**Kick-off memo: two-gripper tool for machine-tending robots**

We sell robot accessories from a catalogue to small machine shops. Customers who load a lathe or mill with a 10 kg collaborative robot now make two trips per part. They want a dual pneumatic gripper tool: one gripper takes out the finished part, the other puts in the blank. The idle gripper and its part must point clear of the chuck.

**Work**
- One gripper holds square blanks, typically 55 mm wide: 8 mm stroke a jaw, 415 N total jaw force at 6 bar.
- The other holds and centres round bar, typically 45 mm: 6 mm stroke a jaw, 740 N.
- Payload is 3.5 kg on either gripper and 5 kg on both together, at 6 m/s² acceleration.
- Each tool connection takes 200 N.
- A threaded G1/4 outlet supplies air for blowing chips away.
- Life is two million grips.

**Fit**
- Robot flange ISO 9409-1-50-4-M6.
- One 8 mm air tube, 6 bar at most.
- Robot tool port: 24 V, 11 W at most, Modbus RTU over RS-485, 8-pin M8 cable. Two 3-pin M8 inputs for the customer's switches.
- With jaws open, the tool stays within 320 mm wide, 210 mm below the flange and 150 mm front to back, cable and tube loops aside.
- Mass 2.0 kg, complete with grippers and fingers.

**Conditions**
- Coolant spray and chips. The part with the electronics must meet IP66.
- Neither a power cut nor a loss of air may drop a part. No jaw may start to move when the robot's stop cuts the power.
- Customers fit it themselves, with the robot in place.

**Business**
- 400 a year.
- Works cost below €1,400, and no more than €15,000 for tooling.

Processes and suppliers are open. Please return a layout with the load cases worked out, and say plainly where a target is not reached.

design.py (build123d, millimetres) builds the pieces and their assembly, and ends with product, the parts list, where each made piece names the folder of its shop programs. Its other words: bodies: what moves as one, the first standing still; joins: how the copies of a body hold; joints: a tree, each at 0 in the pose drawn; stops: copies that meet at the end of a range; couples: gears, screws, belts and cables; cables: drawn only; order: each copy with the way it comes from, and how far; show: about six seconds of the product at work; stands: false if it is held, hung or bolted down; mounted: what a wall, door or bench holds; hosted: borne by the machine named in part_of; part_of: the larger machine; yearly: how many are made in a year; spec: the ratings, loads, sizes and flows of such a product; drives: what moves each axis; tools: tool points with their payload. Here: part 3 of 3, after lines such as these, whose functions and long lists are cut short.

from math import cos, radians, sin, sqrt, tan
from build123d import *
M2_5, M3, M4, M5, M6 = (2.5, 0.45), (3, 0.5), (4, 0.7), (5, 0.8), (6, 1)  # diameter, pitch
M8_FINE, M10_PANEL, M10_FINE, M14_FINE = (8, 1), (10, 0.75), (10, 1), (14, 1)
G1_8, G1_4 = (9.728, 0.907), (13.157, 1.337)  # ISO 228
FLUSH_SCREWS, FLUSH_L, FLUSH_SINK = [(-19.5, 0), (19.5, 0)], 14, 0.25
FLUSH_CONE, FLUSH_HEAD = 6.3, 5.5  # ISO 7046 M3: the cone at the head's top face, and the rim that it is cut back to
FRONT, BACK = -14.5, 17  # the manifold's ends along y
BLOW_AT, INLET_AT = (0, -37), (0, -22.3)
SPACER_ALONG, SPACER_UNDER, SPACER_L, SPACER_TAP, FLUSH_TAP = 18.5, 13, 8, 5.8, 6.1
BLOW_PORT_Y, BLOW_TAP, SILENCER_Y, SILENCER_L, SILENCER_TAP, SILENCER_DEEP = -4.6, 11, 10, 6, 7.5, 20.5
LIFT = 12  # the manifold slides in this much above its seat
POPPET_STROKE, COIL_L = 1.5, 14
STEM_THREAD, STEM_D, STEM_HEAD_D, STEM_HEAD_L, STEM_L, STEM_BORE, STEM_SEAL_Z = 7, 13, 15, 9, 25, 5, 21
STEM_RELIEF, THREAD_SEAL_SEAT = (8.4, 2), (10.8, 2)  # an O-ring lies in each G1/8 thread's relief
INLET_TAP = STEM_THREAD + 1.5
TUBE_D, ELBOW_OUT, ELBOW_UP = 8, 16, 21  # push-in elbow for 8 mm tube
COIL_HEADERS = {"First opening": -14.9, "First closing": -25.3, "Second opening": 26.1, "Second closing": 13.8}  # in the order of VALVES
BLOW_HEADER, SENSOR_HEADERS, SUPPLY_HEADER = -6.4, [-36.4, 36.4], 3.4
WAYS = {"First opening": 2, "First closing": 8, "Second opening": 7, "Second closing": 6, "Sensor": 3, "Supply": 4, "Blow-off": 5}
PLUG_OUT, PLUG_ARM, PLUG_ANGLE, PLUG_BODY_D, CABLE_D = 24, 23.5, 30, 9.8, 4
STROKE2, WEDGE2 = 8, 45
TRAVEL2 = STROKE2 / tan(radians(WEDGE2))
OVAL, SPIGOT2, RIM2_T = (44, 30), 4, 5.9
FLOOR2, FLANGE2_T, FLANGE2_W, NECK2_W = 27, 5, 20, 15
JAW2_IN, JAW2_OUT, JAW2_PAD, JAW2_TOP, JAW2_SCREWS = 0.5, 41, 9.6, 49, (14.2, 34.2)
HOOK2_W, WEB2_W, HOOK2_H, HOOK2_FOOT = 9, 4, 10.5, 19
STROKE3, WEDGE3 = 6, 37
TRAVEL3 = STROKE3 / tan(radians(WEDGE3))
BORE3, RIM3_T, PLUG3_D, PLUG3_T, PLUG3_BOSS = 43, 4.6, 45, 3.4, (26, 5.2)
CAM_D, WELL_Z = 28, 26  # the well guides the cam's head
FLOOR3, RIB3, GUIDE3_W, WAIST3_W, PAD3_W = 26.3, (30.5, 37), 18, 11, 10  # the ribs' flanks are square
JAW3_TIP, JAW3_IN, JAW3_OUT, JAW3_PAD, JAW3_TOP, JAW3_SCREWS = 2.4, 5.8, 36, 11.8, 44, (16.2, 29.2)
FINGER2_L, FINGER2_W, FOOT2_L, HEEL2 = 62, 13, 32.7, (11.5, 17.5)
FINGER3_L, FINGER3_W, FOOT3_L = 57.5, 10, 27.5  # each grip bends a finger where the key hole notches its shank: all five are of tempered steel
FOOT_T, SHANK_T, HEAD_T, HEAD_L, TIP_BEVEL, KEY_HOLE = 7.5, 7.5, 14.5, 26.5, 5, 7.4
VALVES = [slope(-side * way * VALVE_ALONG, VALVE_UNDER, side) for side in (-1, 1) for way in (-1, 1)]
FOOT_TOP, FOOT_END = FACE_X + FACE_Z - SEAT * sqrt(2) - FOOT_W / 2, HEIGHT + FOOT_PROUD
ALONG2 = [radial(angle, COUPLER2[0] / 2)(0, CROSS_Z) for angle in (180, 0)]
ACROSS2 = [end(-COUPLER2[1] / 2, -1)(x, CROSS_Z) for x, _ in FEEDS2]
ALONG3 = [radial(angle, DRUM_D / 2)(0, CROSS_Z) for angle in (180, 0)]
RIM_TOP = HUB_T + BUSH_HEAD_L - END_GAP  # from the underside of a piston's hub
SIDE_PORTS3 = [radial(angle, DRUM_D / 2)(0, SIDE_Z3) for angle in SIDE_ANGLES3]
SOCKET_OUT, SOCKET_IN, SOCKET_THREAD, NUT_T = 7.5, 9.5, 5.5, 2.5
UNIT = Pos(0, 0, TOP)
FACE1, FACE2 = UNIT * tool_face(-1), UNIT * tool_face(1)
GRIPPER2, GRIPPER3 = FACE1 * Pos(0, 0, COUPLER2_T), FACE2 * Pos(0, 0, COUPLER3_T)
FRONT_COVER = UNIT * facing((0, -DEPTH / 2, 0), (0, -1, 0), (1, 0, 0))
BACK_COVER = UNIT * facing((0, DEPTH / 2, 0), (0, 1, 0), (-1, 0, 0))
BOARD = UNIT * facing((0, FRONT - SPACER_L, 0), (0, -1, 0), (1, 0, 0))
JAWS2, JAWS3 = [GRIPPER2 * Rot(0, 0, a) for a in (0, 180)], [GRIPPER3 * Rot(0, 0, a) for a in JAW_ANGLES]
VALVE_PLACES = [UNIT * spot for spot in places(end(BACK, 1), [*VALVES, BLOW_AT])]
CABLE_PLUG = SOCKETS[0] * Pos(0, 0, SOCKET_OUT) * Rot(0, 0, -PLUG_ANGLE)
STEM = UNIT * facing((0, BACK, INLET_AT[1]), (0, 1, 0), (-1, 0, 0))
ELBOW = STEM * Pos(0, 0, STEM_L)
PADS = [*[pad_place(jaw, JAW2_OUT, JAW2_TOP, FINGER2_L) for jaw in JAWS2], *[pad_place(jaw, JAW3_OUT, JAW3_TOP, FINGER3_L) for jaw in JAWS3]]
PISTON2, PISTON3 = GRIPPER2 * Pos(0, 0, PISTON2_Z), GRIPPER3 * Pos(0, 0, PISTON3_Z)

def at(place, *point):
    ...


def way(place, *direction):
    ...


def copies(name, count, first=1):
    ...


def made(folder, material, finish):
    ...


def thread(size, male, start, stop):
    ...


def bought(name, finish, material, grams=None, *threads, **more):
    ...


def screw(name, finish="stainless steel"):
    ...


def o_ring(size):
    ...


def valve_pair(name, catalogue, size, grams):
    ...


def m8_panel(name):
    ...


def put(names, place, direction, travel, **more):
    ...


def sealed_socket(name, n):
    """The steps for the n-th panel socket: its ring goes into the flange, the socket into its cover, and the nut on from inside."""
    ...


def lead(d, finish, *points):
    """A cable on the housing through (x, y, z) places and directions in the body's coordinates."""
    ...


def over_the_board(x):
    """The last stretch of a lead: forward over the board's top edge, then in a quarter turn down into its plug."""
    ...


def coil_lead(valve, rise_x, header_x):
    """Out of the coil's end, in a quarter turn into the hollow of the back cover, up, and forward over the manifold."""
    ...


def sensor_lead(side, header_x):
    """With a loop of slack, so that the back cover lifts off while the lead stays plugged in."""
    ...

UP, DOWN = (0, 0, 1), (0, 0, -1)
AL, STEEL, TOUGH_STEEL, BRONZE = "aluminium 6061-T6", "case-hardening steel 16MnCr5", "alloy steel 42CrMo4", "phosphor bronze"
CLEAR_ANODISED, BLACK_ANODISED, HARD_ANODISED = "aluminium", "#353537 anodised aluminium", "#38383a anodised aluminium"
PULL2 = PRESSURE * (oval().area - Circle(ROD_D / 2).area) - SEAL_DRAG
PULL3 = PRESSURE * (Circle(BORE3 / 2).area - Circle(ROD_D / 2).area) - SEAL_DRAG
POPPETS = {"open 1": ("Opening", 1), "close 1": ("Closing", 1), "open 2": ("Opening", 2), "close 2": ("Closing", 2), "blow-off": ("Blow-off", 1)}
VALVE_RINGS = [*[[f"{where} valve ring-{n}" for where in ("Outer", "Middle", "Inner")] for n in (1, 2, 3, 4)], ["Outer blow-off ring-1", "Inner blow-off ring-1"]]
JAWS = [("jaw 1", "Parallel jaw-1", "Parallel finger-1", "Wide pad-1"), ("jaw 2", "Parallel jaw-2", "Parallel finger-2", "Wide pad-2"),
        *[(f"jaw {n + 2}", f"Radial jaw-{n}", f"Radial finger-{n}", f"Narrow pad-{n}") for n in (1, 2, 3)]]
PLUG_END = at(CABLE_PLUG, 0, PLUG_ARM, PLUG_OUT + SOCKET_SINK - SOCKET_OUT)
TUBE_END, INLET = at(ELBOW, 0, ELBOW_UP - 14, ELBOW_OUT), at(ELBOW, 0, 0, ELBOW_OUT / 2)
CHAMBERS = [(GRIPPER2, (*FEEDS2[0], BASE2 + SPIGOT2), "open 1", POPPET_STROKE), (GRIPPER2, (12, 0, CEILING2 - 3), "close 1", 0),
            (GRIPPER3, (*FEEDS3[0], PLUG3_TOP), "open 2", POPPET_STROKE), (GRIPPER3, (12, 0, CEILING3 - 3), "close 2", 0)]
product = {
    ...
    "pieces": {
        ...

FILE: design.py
        "Manifold": {**made("manifold", AL, CLEAR_ANODISED),  # the laser-marked pin counts beside the tool-valve holes are not drawn
                     "threads": [{**thread(G1_8, False, 0, 0), "from": [0, BACK, INLET_AT[1]], "to": [0, BACK - INLET_TAP, INLET_AT[1]]},
                                 {**thread(G1_4, False, 0, 0), "from": [0, BLOW_PORT_Y, -FOOT_END], "to": [0, BLOW_PORT_Y, BLOW_TAP - FOOT_END]}]},
        "Front cover": made("front_cover", AL, BLACK_ANODISED),
        "Back cover": made("back_cover", AL, BLACK_ANODISED),
        "Light window": made("light_window", "PC", "#22e022 plastic"),  # clear; it takes the colour of the lamp under it
        "Badge": made("badge", "PET", "#1c1c1a plastic"),
        "Rating label": made("rating_label", "PET", "#c4c6c8 plastic"),
        "Control board": made("control_board", "FR4", "green plastic"),
        "Inlet stem": {**made("inlet_stem", AL, CLEAR_ANODISED), "threads": [thread(G1_8, True, -STEM_RELIEF[1], -STEM_THREAD), thread(G1_8, False, STEM_L, STEM_L - INLET_TAP)]},
        "Robot coupler": made("robot_coupler", AL, CLEAR_ANODISED),
        "Two-jaw coupler": made("two_jaw_coupler", AL, CLEAR_ANODISED),
        "Three-jaw coupler": made("three_jaw_coupler", AL, CLEAR_ANODISED),
        "Two-jaw housing": made("two_jaw_housing", AL, HARD_ANODISED),
        "Base plate": made("base_plate", AL, HARD_ANODISED),
        "Oval piston": made("oval_piston", AL, HARD_ANODISED),
        "Rod bush": made("rod_bush", BRONZE, "bronze"),
        "Wedge hook": made("wedge_hook", STEEL, "steel"),
        "Parallel jaw": made("parallel_jaw", STEEL, "blackened steel"),
        "Two-jaw lid": made("two_jaw_lid", "stainless steel 304", "stainless steel"),
        "Parallel finger": made("parallel_finger", TOUGH_STEEL, "nickel"),
        "Wide pad": made("wide_pad", "TPU", "#eedc78 plastic"),
        "Three-jaw housing": made("three_jaw_housing", AL, HARD_ANODISED),
        "Bore plug": made("bore_plug", AL, CLEAR_ANODISED),
        "Round piston": made("round_piston", AL, HARD_ANODISED),
        "Cam": made("cam", STEEL, "steel"),
        "Radial jaw": made("radial_jaw", STEEL, "#2f5580 steel"),
        "Three-jaw lid": made("three_jaw_lid", "stainless steel 304", "stainless steel"),
        "Radial finger": made("radial_finger", TOUGH_STEEL, "nickel"),
        "Narrow pad": made("narrow_pad", "TPU", "#eedc78 plastic"),  # 60 Shore D: friction stays under 0.5, so that the work slides to the centre
        # A pulse of either polarity throws a tool valve, and its magnet then holds it. Magnets, springs and the poppets' seals are not drawn
        **valve_pair("Opening", "10 mm 3/2 balanced-poppet cartridge solenoid valve, latching, 24 V 1.5 W", M10_FINE, 11),
        **valve_pair("Closing", "10 mm 3/2 balanced-poppet cartridge solenoid valve, latching, 24 V 1.5 W", M10_FINE, 11),
        **valve_pair("Blow-off", "14 mm 2/2 balanced-poppet cartridge solenoid valve, normally closed, 24 V 2.5 W", M14_FINE, 21),
        "Outer valve ring": o_ring("6.5 x 1"), "Middle valve ring": o_ring("6 x 1"), "Inner valve ring": o_ring("5.5 x 1"),
        "Outer blow-off ring": o_ring("10.5 x 1"), "Inner blow-off ring": o_ring("10 x 1"),
        "Gallery plug": screw("ISO4026 M6x6"), "Exhaust plug": screw("ISO4026 M5x6"),
        "Vent membrane": bought("self-adhesive vent 10 mm, ePTFE membrane on a PET carrier, IP67", "white plastic", "PET"),
        "Silencer": bought("flush sintered silencer G1/8", "bronze", "sintered bronze", 2, thread(G1_8, True, 0, -SILENCER_L)),
        "Inlet elbow": bought("swivel push-in elbow G1/8 for 8 mm tube, with non-return valve", "nickel", "brass C360", None, thread(G1_8, True, -STEM_RELIEF[1], -STEM_THREAD)),
        "Data socket": m8_panel("M8 8-pin female panel socket with leads, 30 V 1.5 A"),
        "Sensor socket": m8_panel("M8 3-pin female panel socket with leads, 30 V 3 A"),
        "Panel nut": bought("panel nut M10x0.75", "nickel", "brass C360", None, thread(M10_PANEL, False, 0, NUT_T)),
        "Plug nut": bought("M8 8-pin angled male plug with PUR cable", "nickel", "brass C360", 2, thread(M8_FINE, True, 0, -4)),
        "Cable plug": bought("M8 8-pin angled male plug with PUR cable", "#48a552 plastic", "PVC", 4),
        **{f"{name} header": bought(f"JST SM0{ways}B-GHS header", "white plastic", "PA6") for name, ways in WAYS.items()},
        **{f"{name} plug": bought(f"JST GHR-0{ways}V crimp plug", "white plastic", "PA6") for name, ways in WAYS.items()},
        "Spacer": bought("hexagon spacer M3 x 8, male-female", "aluminium", AL, None, thread(M3, True, 0, -5), thread(M3, False, SPACER_L, SPACER_L - 6)),
        # The side plugs come with a seal under their flange, which is not drawn
        "Side plug": bought("sealing screw plug M5", "nickel", "brass C360", None, thread(M5, True, 0, -3)),
        "Manifold screw": bought("ISO 7046 countersunk cross-recess screw M3 x 14", "stainless steel", "stainless steel 304", None, thread(M3, True, (M3[0] - FLUSH_CONE) / 2, -FLUSH_L)),
        "Retaining ring": bought("DIN 472 retaining ring 45 x 1.75", "blackened steel", "spring steel", flexible=True),
        "Centring sleeve": bought("centring sleeve 6 x 4", "steel", "steel C45"),
        "Magnet": {"bought": "MAGNET 4x3"},
        "Ring magnet": {"bought": "bonded NdFeB ring magnet 36 x 30 x 2, axial", "finish": "dark grey plastic", "grams": 3.7},
        "Port ring": o_ring("3.5 x 1.5"), "Thread seal": o_ring("8 x 1.5"), "Rod seal": o_ring("8 x 1.5"), "Stem seal": o_ring("12 x 1.5"), "Foot seal": o_ring("27 x 1"),
        "Cover seal": o_ring("95 x 1"), "Screw seal": o_ring("4.5 x 1"), "Socket seal": o_ring("10 x 1"), "Hub seal": o_ring("8 x 1"),
        "Base seal": o_ring("36 x 1.5"), "Oval piston seal": o_ring("35 x 2"), "Bore plug seal": o_ring("42 x 1.5"), "Round piston seal": o_ring("39 x 2"),
        "Cover screw": screw("ISO7045 M4x10", "blackened steel"), "Board screw": screw("ISO7045 M3x6"),
        "Top screw": screw("ISO4762 M6x18"), "Flange screw": {**screw("ISO4762 M6x16"), "hosted": True},
        "Top dowel": screw("ISO2338 4x12"), "Flange dowel": screw("ISO2338 6x10"), "Tool dowel": screw("ISO2338 3x8"), "Drilling plug": screw("ISO4026 M3x3"),
        "Two-jaw coupler screw": screw("ISO4762 M4x12"), "Three-jaw coupler screw": screw("ISO4762 M4x10"),
        "Two-jaw mounting screw": screw("ISO4762 M4x25"), "Three-jaw mounting screw": screw("ISO4762 M4x30", "blackened steel"),
        "Base screw": screw("ISO10642 M3x10"), "Piston screw": screw("ISO10642 M4x10"), "Lid screw": screw("ISO7380 M2.5x5"),
        "Finger screw": screw("ISO4762 M4x14"), "Pad screw": screw("ISO7380 M3x14"),
    },
    "bodies": {
        "housing": ["Body-1"],
        "oval piston": ["Oval piston-1", "Oval piston seal-1", "Wedge hook-1", "Hub seal-1", "Piston screw-1", "Magnet-1"],
        "round piston": ["Round piston-1", "Round piston seal-1", "Cam-1", "Hub seal-2", "Piston screw-2", "Ring magnet-1"],
        **{jaw[0]: [*jaw[1:], f"Pad screw-{n + 1}", *copies("Centring sleeve", 2, 2 * n + 1), *copies("Finger screw", 2, 2 * n + 1)] for n, jaw in enumerate(JAWS)},
        **{f"poppet {joint}": [f"{kind} poppet-{n}"] for joint, (kind, n) in POPPETS.items()},
    },
    "joins": [
        *[[window, "Front cover-1", "glue"] for window in copies("Light window", 2)],
        ["Badge-1", "Front cover-1", "glue"], ["Rating label-1", "Body-1", "glue"], ["Vent membrane-1", "Back cover-1", "glue"],
        ["Magnet-1", "Oval piston-1", "glue"], ["Ring magnet-1", "Round piston-1", "glue"],
        # Anaerobic thread sealant, not a structural glue, seals the set screws in the drillings and the heads of the manifold screws
        *[[name, "Body-1", "glue"] for name in copies("Manifold screw", 4)],
        *[[plug, piece, "glue"] for plugs, piece in (([*copies("Gallery plug", 3), *copies("Exhaust plug", 2)], "Manifold-1"), (copies("Drilling plug", 4), "Two-jaw coupler-1"), (copies("Drilling plug", 2, 5), "Three-jaw coupler-1")) for plug in plugs],
        # Removable thread locker where the load reverses, the screw is short or it clamps a soft pad
        ["Piston screw-1", "Wedge hook-1", "glue"], ["Piston screw-2", "Cam-1", "glue"], ["Inlet stem-1", "Manifold-1", "glue"],
        *[[name, "Two-jaw housing-1" if n < 4 else "Three-jaw housing-1", "glue"] for n, name in enumerate(copies("Lid screw", 7))],
        *[[f"Pad screw-{n}", jaw[2], "glue"] for n, jaw in enumerate(JAWS, 1)],
        ["Flange dowel-1", "Robot coupler-1", "press"], ["Retaining ring-1", "Three-jaw housing-1", "snap"],
        ["Rod bush-1", "Two-jaw housing-1", "press"], ["Rod bush-2", "Three-jaw housing-1", "press"],
        *[[dowel, "Body-1", "press"] for dowel in copies("Top dowel", 2)],
        *[[f"Tool dowel-{n}", coupler, "press"] for coupler, numbers in (("Two-jaw coupler-1", (1, 2, 5, 6)), ("Three-jaw coupler-1", (3, 4, 7, 8))) for n in numbers],
        *[join for kind in WAYS for n in ((1, 2) if kind == "Sensor" else (1,))
          for join in ([f"{kind} header-{n}", "Control board-1", "solder"], [f"{kind} plug-{n}", f"{kind} header-{n}", "snap"])],
    ],
    "joints": [
        {"name": "two-jaw", "type": "slide", "on": "housing", "moves": "oval piston", "at": at(PISTON2, 0, 0, RIM_TOP - RIM2_T / 2), "axis": way(GRIPPER2, *UP), "range": [0, TRAVEL2]},
        {"name": "three-jaw", "type": "slide", "on": "housing", "moves": "round piston", "at": at(PISTON3, 0, 0, RIM_TOP - RIM3_T / 2), "axis": way(GRIPPER3, *UP), "range": [0, TRAVEL3]},
        *[{"name": f"jaw {n}", "type": "slide", "on": "housing", "moves": f"jaw {n}", "at": at(jaw, 25, 0, FLOOR2 + FLANGE2_T), "axis": way(jaw, 1, 0, 0), "range": [0, STROKE2]} for n, jaw in enumerate(JAWS2, 1)],
        *[{"name": f"jaw {n}", "type": "slide", "on": "housing", "moves": f"jaw {n}", "at": at(jaw, 25, 0, sum(RIB3) / 2), "axis": way(jaw, 1, 0, 0), "range": [0, STROKE3]} for n, jaw in enumerate(JAWS3, 3)],
        *[{"name": joint, "type": "slide", "on": "housing", "moves": f"poppet {joint}", "at": at(place, 0, 0, 0), "axis": [0, -1 if kind == "Closing" else 1, 0], "range": [0, POPPET_STROKE]}
          for (joint, (kind, _)), place in zip(POPPETS.items(), VALVE_PLACES)],
    ],
    "stops": [
        {"joint": "two-jaw", "at": 0, "between": ["Oval piston-1", "Base plate-1"]}, {"joint": "two-jaw", "at": TRAVEL2, "between": ["Oval piston-1", "Rod bush-1"]},
        {"joint": "three-jaw", "at": 0, "between": ["Round piston-1", "Bore plug-1"]}, {"joint": "three-jaw", "at": TRAVEL3, "between": ["Round piston-1", "Rod bush-2"]},
        *[{"joint": joint, "at": stop, "between": [f"{kind} poppet-{n}", f"{kind} valve-{n}"]} for joint, (kind, n) in POPPETS.items() for stop in (0, POPPET_STROKE)],
    ],

    "couples": [
        *[{"follows": jaw[0], "drive": "two-jaw", "ratio": STROKE2 / TRAVEL2, "between": [jaw[1], "Wedge hook-1"]} for jaw in JAWS[:2]],
        *[{"follows": jaw[0], "drive": "three-jaw", "ratio": STROKE3 / TRAVEL3, "between": [jaw[1], "Cam-1"]} for jaw in JAWS[2:]],
    ],
    # The cylinders are rated on their closing stroke at 6 bar, after the seals' drag. The poppets are balanced, so their coils bear no air load; their 5 N is an estimate
    "drives": [
        {"joint": "two-jaw", "by": ["Two-jaw housing-1", "Oval piston-1"], "rated": round(PULL2), "peak": round(PULL2), "speed": 160},
        {"joint": "three-jaw", "by": ["Three-jaw housing-1", "Round piston-1"], "rated": round(PULL3), "peak": round(PULL3), "speed": 160},
        *[{"joint": joint, "by": [f"{kind} valve-{n}", f"{kind} poppet-{n}"], "rated": 5, "peak": 5, "speed": 150} for joint, (kind, n) in POPPETS.items()],
    ],
    # Each face carries 3.5 kg alone, but both together only 5 kg
    "tools": [
        {"on": "Two-jaw housing-1", "at": at(GRIPPER2, 0, 0, JAW2_TOP + FINGER2_L - HEAD_L / 2), "payload_kg": 3.5},
        {"on": "Three-jaw housing-1", "at": at(GRIPPER3, 0, 0, JAW3_TOP + FINGER3_L - HEAD_L / 2), "payload_kg": 3.5},
    ],
    # 24 V, 0.45 A: from the robot's tool port through the M8 cable, the data socket and its lead to J1, then the fuse F1 and the diode D1.
    # 3.3 V, 40 mA at most: from the step-down converter U1, for the controller U2, the RS-485 transceiver U3 (on J1) and the four lamps.
    # Latching tool coils, 63 mA each for 50 ms: the H-bridge U4 throws the two valves of face 1 opposite ways (leads on J2 and J3), U5 those of face 2 (J4 and J5).
    # Blow-off coil, 104 mA: switch Q1, lead on J6. Each coil's lead is on the two outer pins of its plug.
    # Two PNP sensor inputs, 24 V and 40 mA each: leads from the back sockets to J7 and J8.
    # The robot's stop takes away the 24 V: the blow-off shuts and the tool valves stay as they are, so that no jaw starts to move and no part is let go.
    # If the air fails, the inlet's non-return valve keeps the grip; for service, the blow-off vents the unit once the air is shut off.
    "cables": [
        *[coil_lead(valve, rise, x) for valve, rise, x in zip([*VALVES, BLOW_AT], (-17, -19.5, 19.5, 17, -13), [*COIL_HEADERS.values(), BLOW_HEADER])],
        *[sensor_lead(side, header_x) for side, header_x in zip((-1, 1), SENSOR_HEADERS)],
        lead(2, "grey plastic", ((0, -33, -39), DOWN), ((-10, -33, -48), (-1, 0, 0)), ((-21, -33, -37), UP), ((-17, -32, -17), (0.2, 0, 1)), ((-6.5, -29, -5.2), (1, 0.35, 0)), over_the_board(SUPPLY_HEADER)[1]),
        {"d": CABLE_D, "finish": "black rubber", "through": [["housing", PLUG_END, way(CABLE_PLUG, 0, 1, 0)], ["housing", at(UNIT, 37, -65, 64), [0.28, 0, 1]], ["housing", at(UNIT, 66, -65, 142), [0.65, 0, 1]], ["housing", at(UNIT, 120, -65, 170), [1, 0, 0.05]]]},
        {"d": TUBE_D, "finish": "#1f62d0 plastic", "through": [["housing", TUBE_END, list(UP)], ["housing", at(UNIT, 0, 58, 130), list(UP)], ["housing", at(UNIT, 28, 58, 189), [1, 0, 0.8]]]},
    ],
    "order": [
        {"put": ["Body-1"]},
        {"group": "manifold", "steps": [
            {"put": ["Manifold-1"]},
            put("Gallery plug-1", UNIT, UP, 8), put(["Gallery plug-2", "Exhaust plug-1"], UNIT, (-1, 0, 1), 8), put(["Gallery plug-3", "Exhaust plug-2"], UNIT, (1, 0, 1), 8),
            *[step for (joint, (kind, n)), rings in zip(POPPETS.items(), VALVE_RINGS) for step in (
                {"group": f"valve {joint}", "steps": [{"put": [f"{kind} valve-{n}", f"{kind} poppet-{n}"]}, *[put(ring, UNIT, (0, -1, 0), 25) for ring in rings]]},
                put(f"@valve {joint}", UNIT, (0, 1, 0), 45))],
            put(copies("Port ring", 2), FACE1, UP, 10), put(copies("Port ring", 2, 3), FACE2, UP, 10), put("Foot seal-1", UNIT, DOWN, 10),
        ]},
        {"put": ["@manifold"], "path": [[0, 0, LIFT], [0, -70, 0]]},
        put(copies("Manifold screw", 2), FACE1, UP, 20), put(copies("Manifold screw", 2, 3), FACE2, UP, 20),
        put("Silencer-1", UNIT, DOWN, 10),
        {"group": "stem", "steps": [{"put": ["Inlet stem-1"]}, put("Thread seal-1", STEM, DOWN, 10), put("Stem seal-1", STEM, UP, 10)]},
        put("@stem", STEM, UP, 30),
        put(copies("Spacer", 4), UNIT, (0, -1, 0), 30),
        {"group": "board", "steps": [{"put": ["Control board-1"]}, put([*[f"{coil} header-1" for coil in COIL_HEADERS], *copies("Sensor header", 2), "Supply header-1", "Blow-off header-1"], BOARD, UP, 10)]},
        put("@board", BOARD, UP, 20), put(copies("Board screw", 4), BOARD, UP, 20),
        {"group": "back cover", "steps": [
            {"put": ["Back cover-1"]}, *sealed_socket("Sensor socket-1", 2), *sealed_socket("Sensor socket-2", 3),
            put(["Cover seal-2", "Vent membrane-1"], BACK_COVER, DOWN, 10),
        ]},
        put("@back cover", BACK_COVER, UP, 20), put(copies("Screw seal", 3, 4), BACK_COVER, UP, 10), put(copies("Cover screw", 3, 4), BACK_COVER, UP, 15),
        {"put": [*[f"{coil} plug-1" for coil in COIL_HEADERS], *copies("Sensor plug", 2), "Supply plug-1", "Blow-off plug-1"], "path": [[0, 0, 4], [0, -15, 0]]},
        {"group": "elbow", "steps": [{"put": ["Inlet elbow-1"]}, put("Thread seal-2", ELBOW, DOWN, 10)]}, put("@elbow", ELBOW, UP, 15),
        {"group": "front cover", "steps": [
            {"put": ["Front cover-1"]}, *sealed_socket("Data socket-1", 1),
            put(copies("Light window", 2), FRONT_COVER, DOWN, 15), put("Cover seal-1", FRONT_COVER, DOWN, 15), put("Badge-1", FRONT_COVER, UP, 10),
        ]},
        put("@front cover", FRONT_COVER, UP, 20), put(copies("Screw seal", 3), FRONT_COVER, UP, 10), put(copies("Cover screw", 3), FRONT_COVER, UP, 15),
        put("Rating label-1", UNIT, (1, 0, 0), 10),
        {"group": "two-jaw coupler", "steps": [
            {"put": ["Two-jaw coupler-1"]}, *[put(f"Drilling plug-{n}", FACE1 * spot, UP, 8) for n, spot in enumerate(ALONG2 + ACROSS2, 1)],
            put(copies("Tool dowel", 2, 5), FACE1, UP, 10), put(copies("Tool dowel", 2), FACE1, DOWN, 10), put(copies("Port ring", 2, 5), FACE1, DOWN, 5),
        ]},
        put("@two-jaw coupler", FACE1, UP, 15), put(copies("Two-jaw coupler screw", 4), FACE1, UP, 20), put(copies("Port ring", 2, 9), FACE1, UP, 10),
        {"group": "three-jaw coupler", "steps": [
            {"put": ["Three-jaw coupler-1"]}, *[put(f"Drilling plug-{n}", FACE2 * spot, UP, 8) for n, spot in enumerate(ALONG3, 5)],
            put(copies("Tool dowel", 2, 7), FACE2, UP, 10), put(copies("Tool dowel", 2, 3), FACE2, DOWN, 10), put(copies("Port ring", 2, 7), FACE2, DOWN, 5),
        ]},
        put("@three-jaw coupler", FACE2, UP, 15), put(copies("Three-jaw coupler screw", 4), FACE2, UP, 20), put(copies("Port ring", 2, 11), FACE2, UP, 10),
        {"group": "two-jaw gripper", "steps": [
            {"put": ["Two-jaw housing-1"]}, put("Rod bush-1", GRIPPER2, DOWN, 25), put("Rod seal-1", GRIPPER2, DOWN, 25),
            *[put(jaw[1], place, (1, 0, 0), 55) for jaw, place in zip(JAWS, JAWS2)],
            # Here and at the cam, a setting ring holds the jaws at the hooks' lead-ins; they slide in along the slants as the rod goes down its bush
            put("Wedge hook-1", GRIPPER2, UP, 40, aside={jaw[1]: way(place, HOOK2_FOOT, 0, 0) for jaw, place in zip(JAWS, JAWS2)}),
            put("Two-jaw lid-1", GRIPPER2, UP, 10), put(copies("Lid screw", 4), GRIPPER2, UP, 10),
            {"group": "oval piston", "steps": [{"put": ["Oval piston-1"]}, put("Oval piston seal-1", GRIPPER2, UP, 10), put(["Hub seal-1", "Magnet-1"], GRIPPER2, UP, 10)]},
            put("@oval piston", GRIPPER2, DOWN, 15), put("Piston screw-1", GRIPPER2, DOWN, 20),
            {"group": "base plate", "steps": [{"put": ["Base plate-1"]}, put(["Base seal-1", *copies("Port ring", 2, 13)], GRIPPER2, UP, 10)]},
            put("@base plate", GRIPPER2, DOWN, 10), put(copies("Base screw", 4), GRIPPER2, DOWN, 15), put(copies("Side plug", 2), GRIPPER2, (0, -1, 0), 10),
        ]},
        put("@two-jaw gripper", GRIPPER2, UP, 15), put(copies("Two-jaw mounting screw", 4), GRIPPER2, UP, 60),
        {"group": "three-jaw gripper", "steps": [
            {"put": ["Three-jaw housing-1"]}, put("Rod bush-2", GRIPPER3, DOWN, 30), put("Rod seal-2", GRIPPER3, DOWN, 25),
            *[put(jaw[1], place, (1, 0, 0), 40) for jaw, place in zip(JAWS[2:], JAWS3)],
            put("Cam-1", GRIPPER3, UP, 35, aside={jaw[1]: way(place, CAM_D / 2, 0, 0) for jaw, place in zip(JAWS[2:], JAWS3)}),
            put("Three-jaw lid-1", GRIPPER3, UP, 10), put(copies("Lid screw", 3, 5), GRIPPER3, UP, 10),
            {"group": "round piston", "steps": [{"put": ["Round piston-1"]}, put("Round piston seal-1", GRIPPER3, UP, 10), put(["Hub seal-2", "Ring magnet-1"], GRIPPER3, UP, 10)]},
            put("@round piston", GRIPPER3, DOWN, 20), put("Piston screw-2", GRIPPER3, DOWN, 20),
            {"group": "bore plug", "steps": [{"put": ["Bore plug-1"]}, put("Bore plug seal-1", GRIPPER3, UP, 10)]},
            put("@bore plug", GRIPPER3, DOWN, 15), put("Retaining ring-1", GRIPPER3, DOWN, 10),
            *[put(f"Side plug-{n}", GRIPPER3 * spot, UP, 10) for n, spot in enumerate(SIDE_PORTS3, 3)],
        ]},
        put("@three-jaw gripper", GRIPPER3, UP, 15), put(copies("Three-jaw mounting screw", 3), GRIPPER3, UP, 50),
        *[step for n, (jaw, place) in enumerate(zip(JAWS, JAWS2 + JAWS3)) for step in (
            put(copies("Centring sleeve", 2, 2 * n + 1), place, UP, 10), put(jaw[2], place, UP, 10), put(copies("Finger screw", 2, 2 * n + 1), place, UP, 75))],
        *[step for n, (jaw, place) in enumerate(zip(JAWS, PADS), 1) for step in (put(jaw[3], place, UP, 6), put(f"Pad screw-{n}", place, UP, 17))],
        # On site the coupler is screwed to the robot first, and the unit is then lifted onto it
        put(copies("Top dowel", 2), UNIT, UP, 15),
        {"group": "robot coupler", "steps": [{"put": ["Robot coupler-1"]}, put("Flange dowel-1", UNIT, UP, 15), put(copies("Flange screw", 4), UNIT, DOWN, 25)]},
        put("@robot coupler", UNIT, UP, 15), put(copies("Top screw", 4), UNIT, UP, 25),
        put(["Plug nut-1", "Cable plug-1"], FRONT_COVER, UP, 15),
    ],
    "show": [
        {"move": {"open 1": POPPET_STROKE, "close 1": POPPET_STROKE, "two-jaw": TRAVEL2}, "seconds": 1},
        {"move": {"open 1": 0, "close 1": 0, "two-jaw": 0}, "seconds": 1},
        {"move": {"blow-off": POPPET_STROKE}, "light": True, "seconds": 0.4},
        {"move": {"blow-off": 0, "open 2": POPPET_STROKE, "close 2": POPPET_STROKE, "three-jaw": TRAVEL3}, "seconds": 1},
        {"move": {"open 2": 0, "close 2": 0, "three-jaw": 0}, "seconds": 1},
        {"move": {**{joint: POPPET_STROKE for joint in list(POPPETS)[:4]}, "two-jaw": TRAVEL2, "three-jaw": TRAVEL3}, "seconds": 0.8},
        {"move": {**{joint: 0 for joint in list(POPPETS)[:4]}, "two-jaw": 0, "three-jaw": 0}, "seconds": 0.8},
    ],
    "stands": False,
    "mounted": ["Robot coupler-1"],
    "part_of": "collaborative robot arm",
    "spec": {
        "grams": 2000,
        "volts": 24, "watts": 11,
        "ip": 66,  # of the interface alone; the grippers' guides are open
        "mates": [["Robot coupler-1", "PCD 50"], ["Manifold-1", "G1/4"]],
        "work": [
            {"drive": "two-jaw", "by": "fluid", "out": "jaw 1", "travel": STROKE2, "newtons": 415, "rated": round(PULL2)},
            {"drive": "three-jaw", "by": "fluid", "out": "jaw 3", "travel": STROKE3, "newtons": 740, "rated": round(PULL3)},
        ],
        "loads": [
            *[{"on": coupler, "newtons": 200, "way": list(DOWN)} for coupler in ("Two-jaw coupler-1", "Three-jaw coupler-1")],
            *[{"on": jaw[3], "newtons": round(force), "way": way(place, *DOWN), "at": at(place, 0, 0, 0)} for jaw, place, force in zip(JAWS, PADS, [415 / 2] * 2 + [740 / 3] * 3)],
            *[{"in": piece, "bar": 6} for piece in ("Manifold-1", "Two-jaw housing-1", "Three-jaw housing-1")],
        ],
        "flows": [
            {"of": "air", "bar": 6, "in": INLET, "out": at(UNIT, 0, BLOW_PORT_Y, BLOW_TAP / 2 - FOOT_END), "open": {"blow-off": POPPET_STROKE}, "shut": {"blow-off": 0}, "bore": 2.5},
            *[{"of": "air", "bar": 6, "in": INLET, "out": at(gripper, *room), "open": {joint: on}, "shut": {joint: POPPET_STROKE - on}, "bore": 1.5} for gripper, room, joint, on in CHAMBERS],
        ],
    },
}
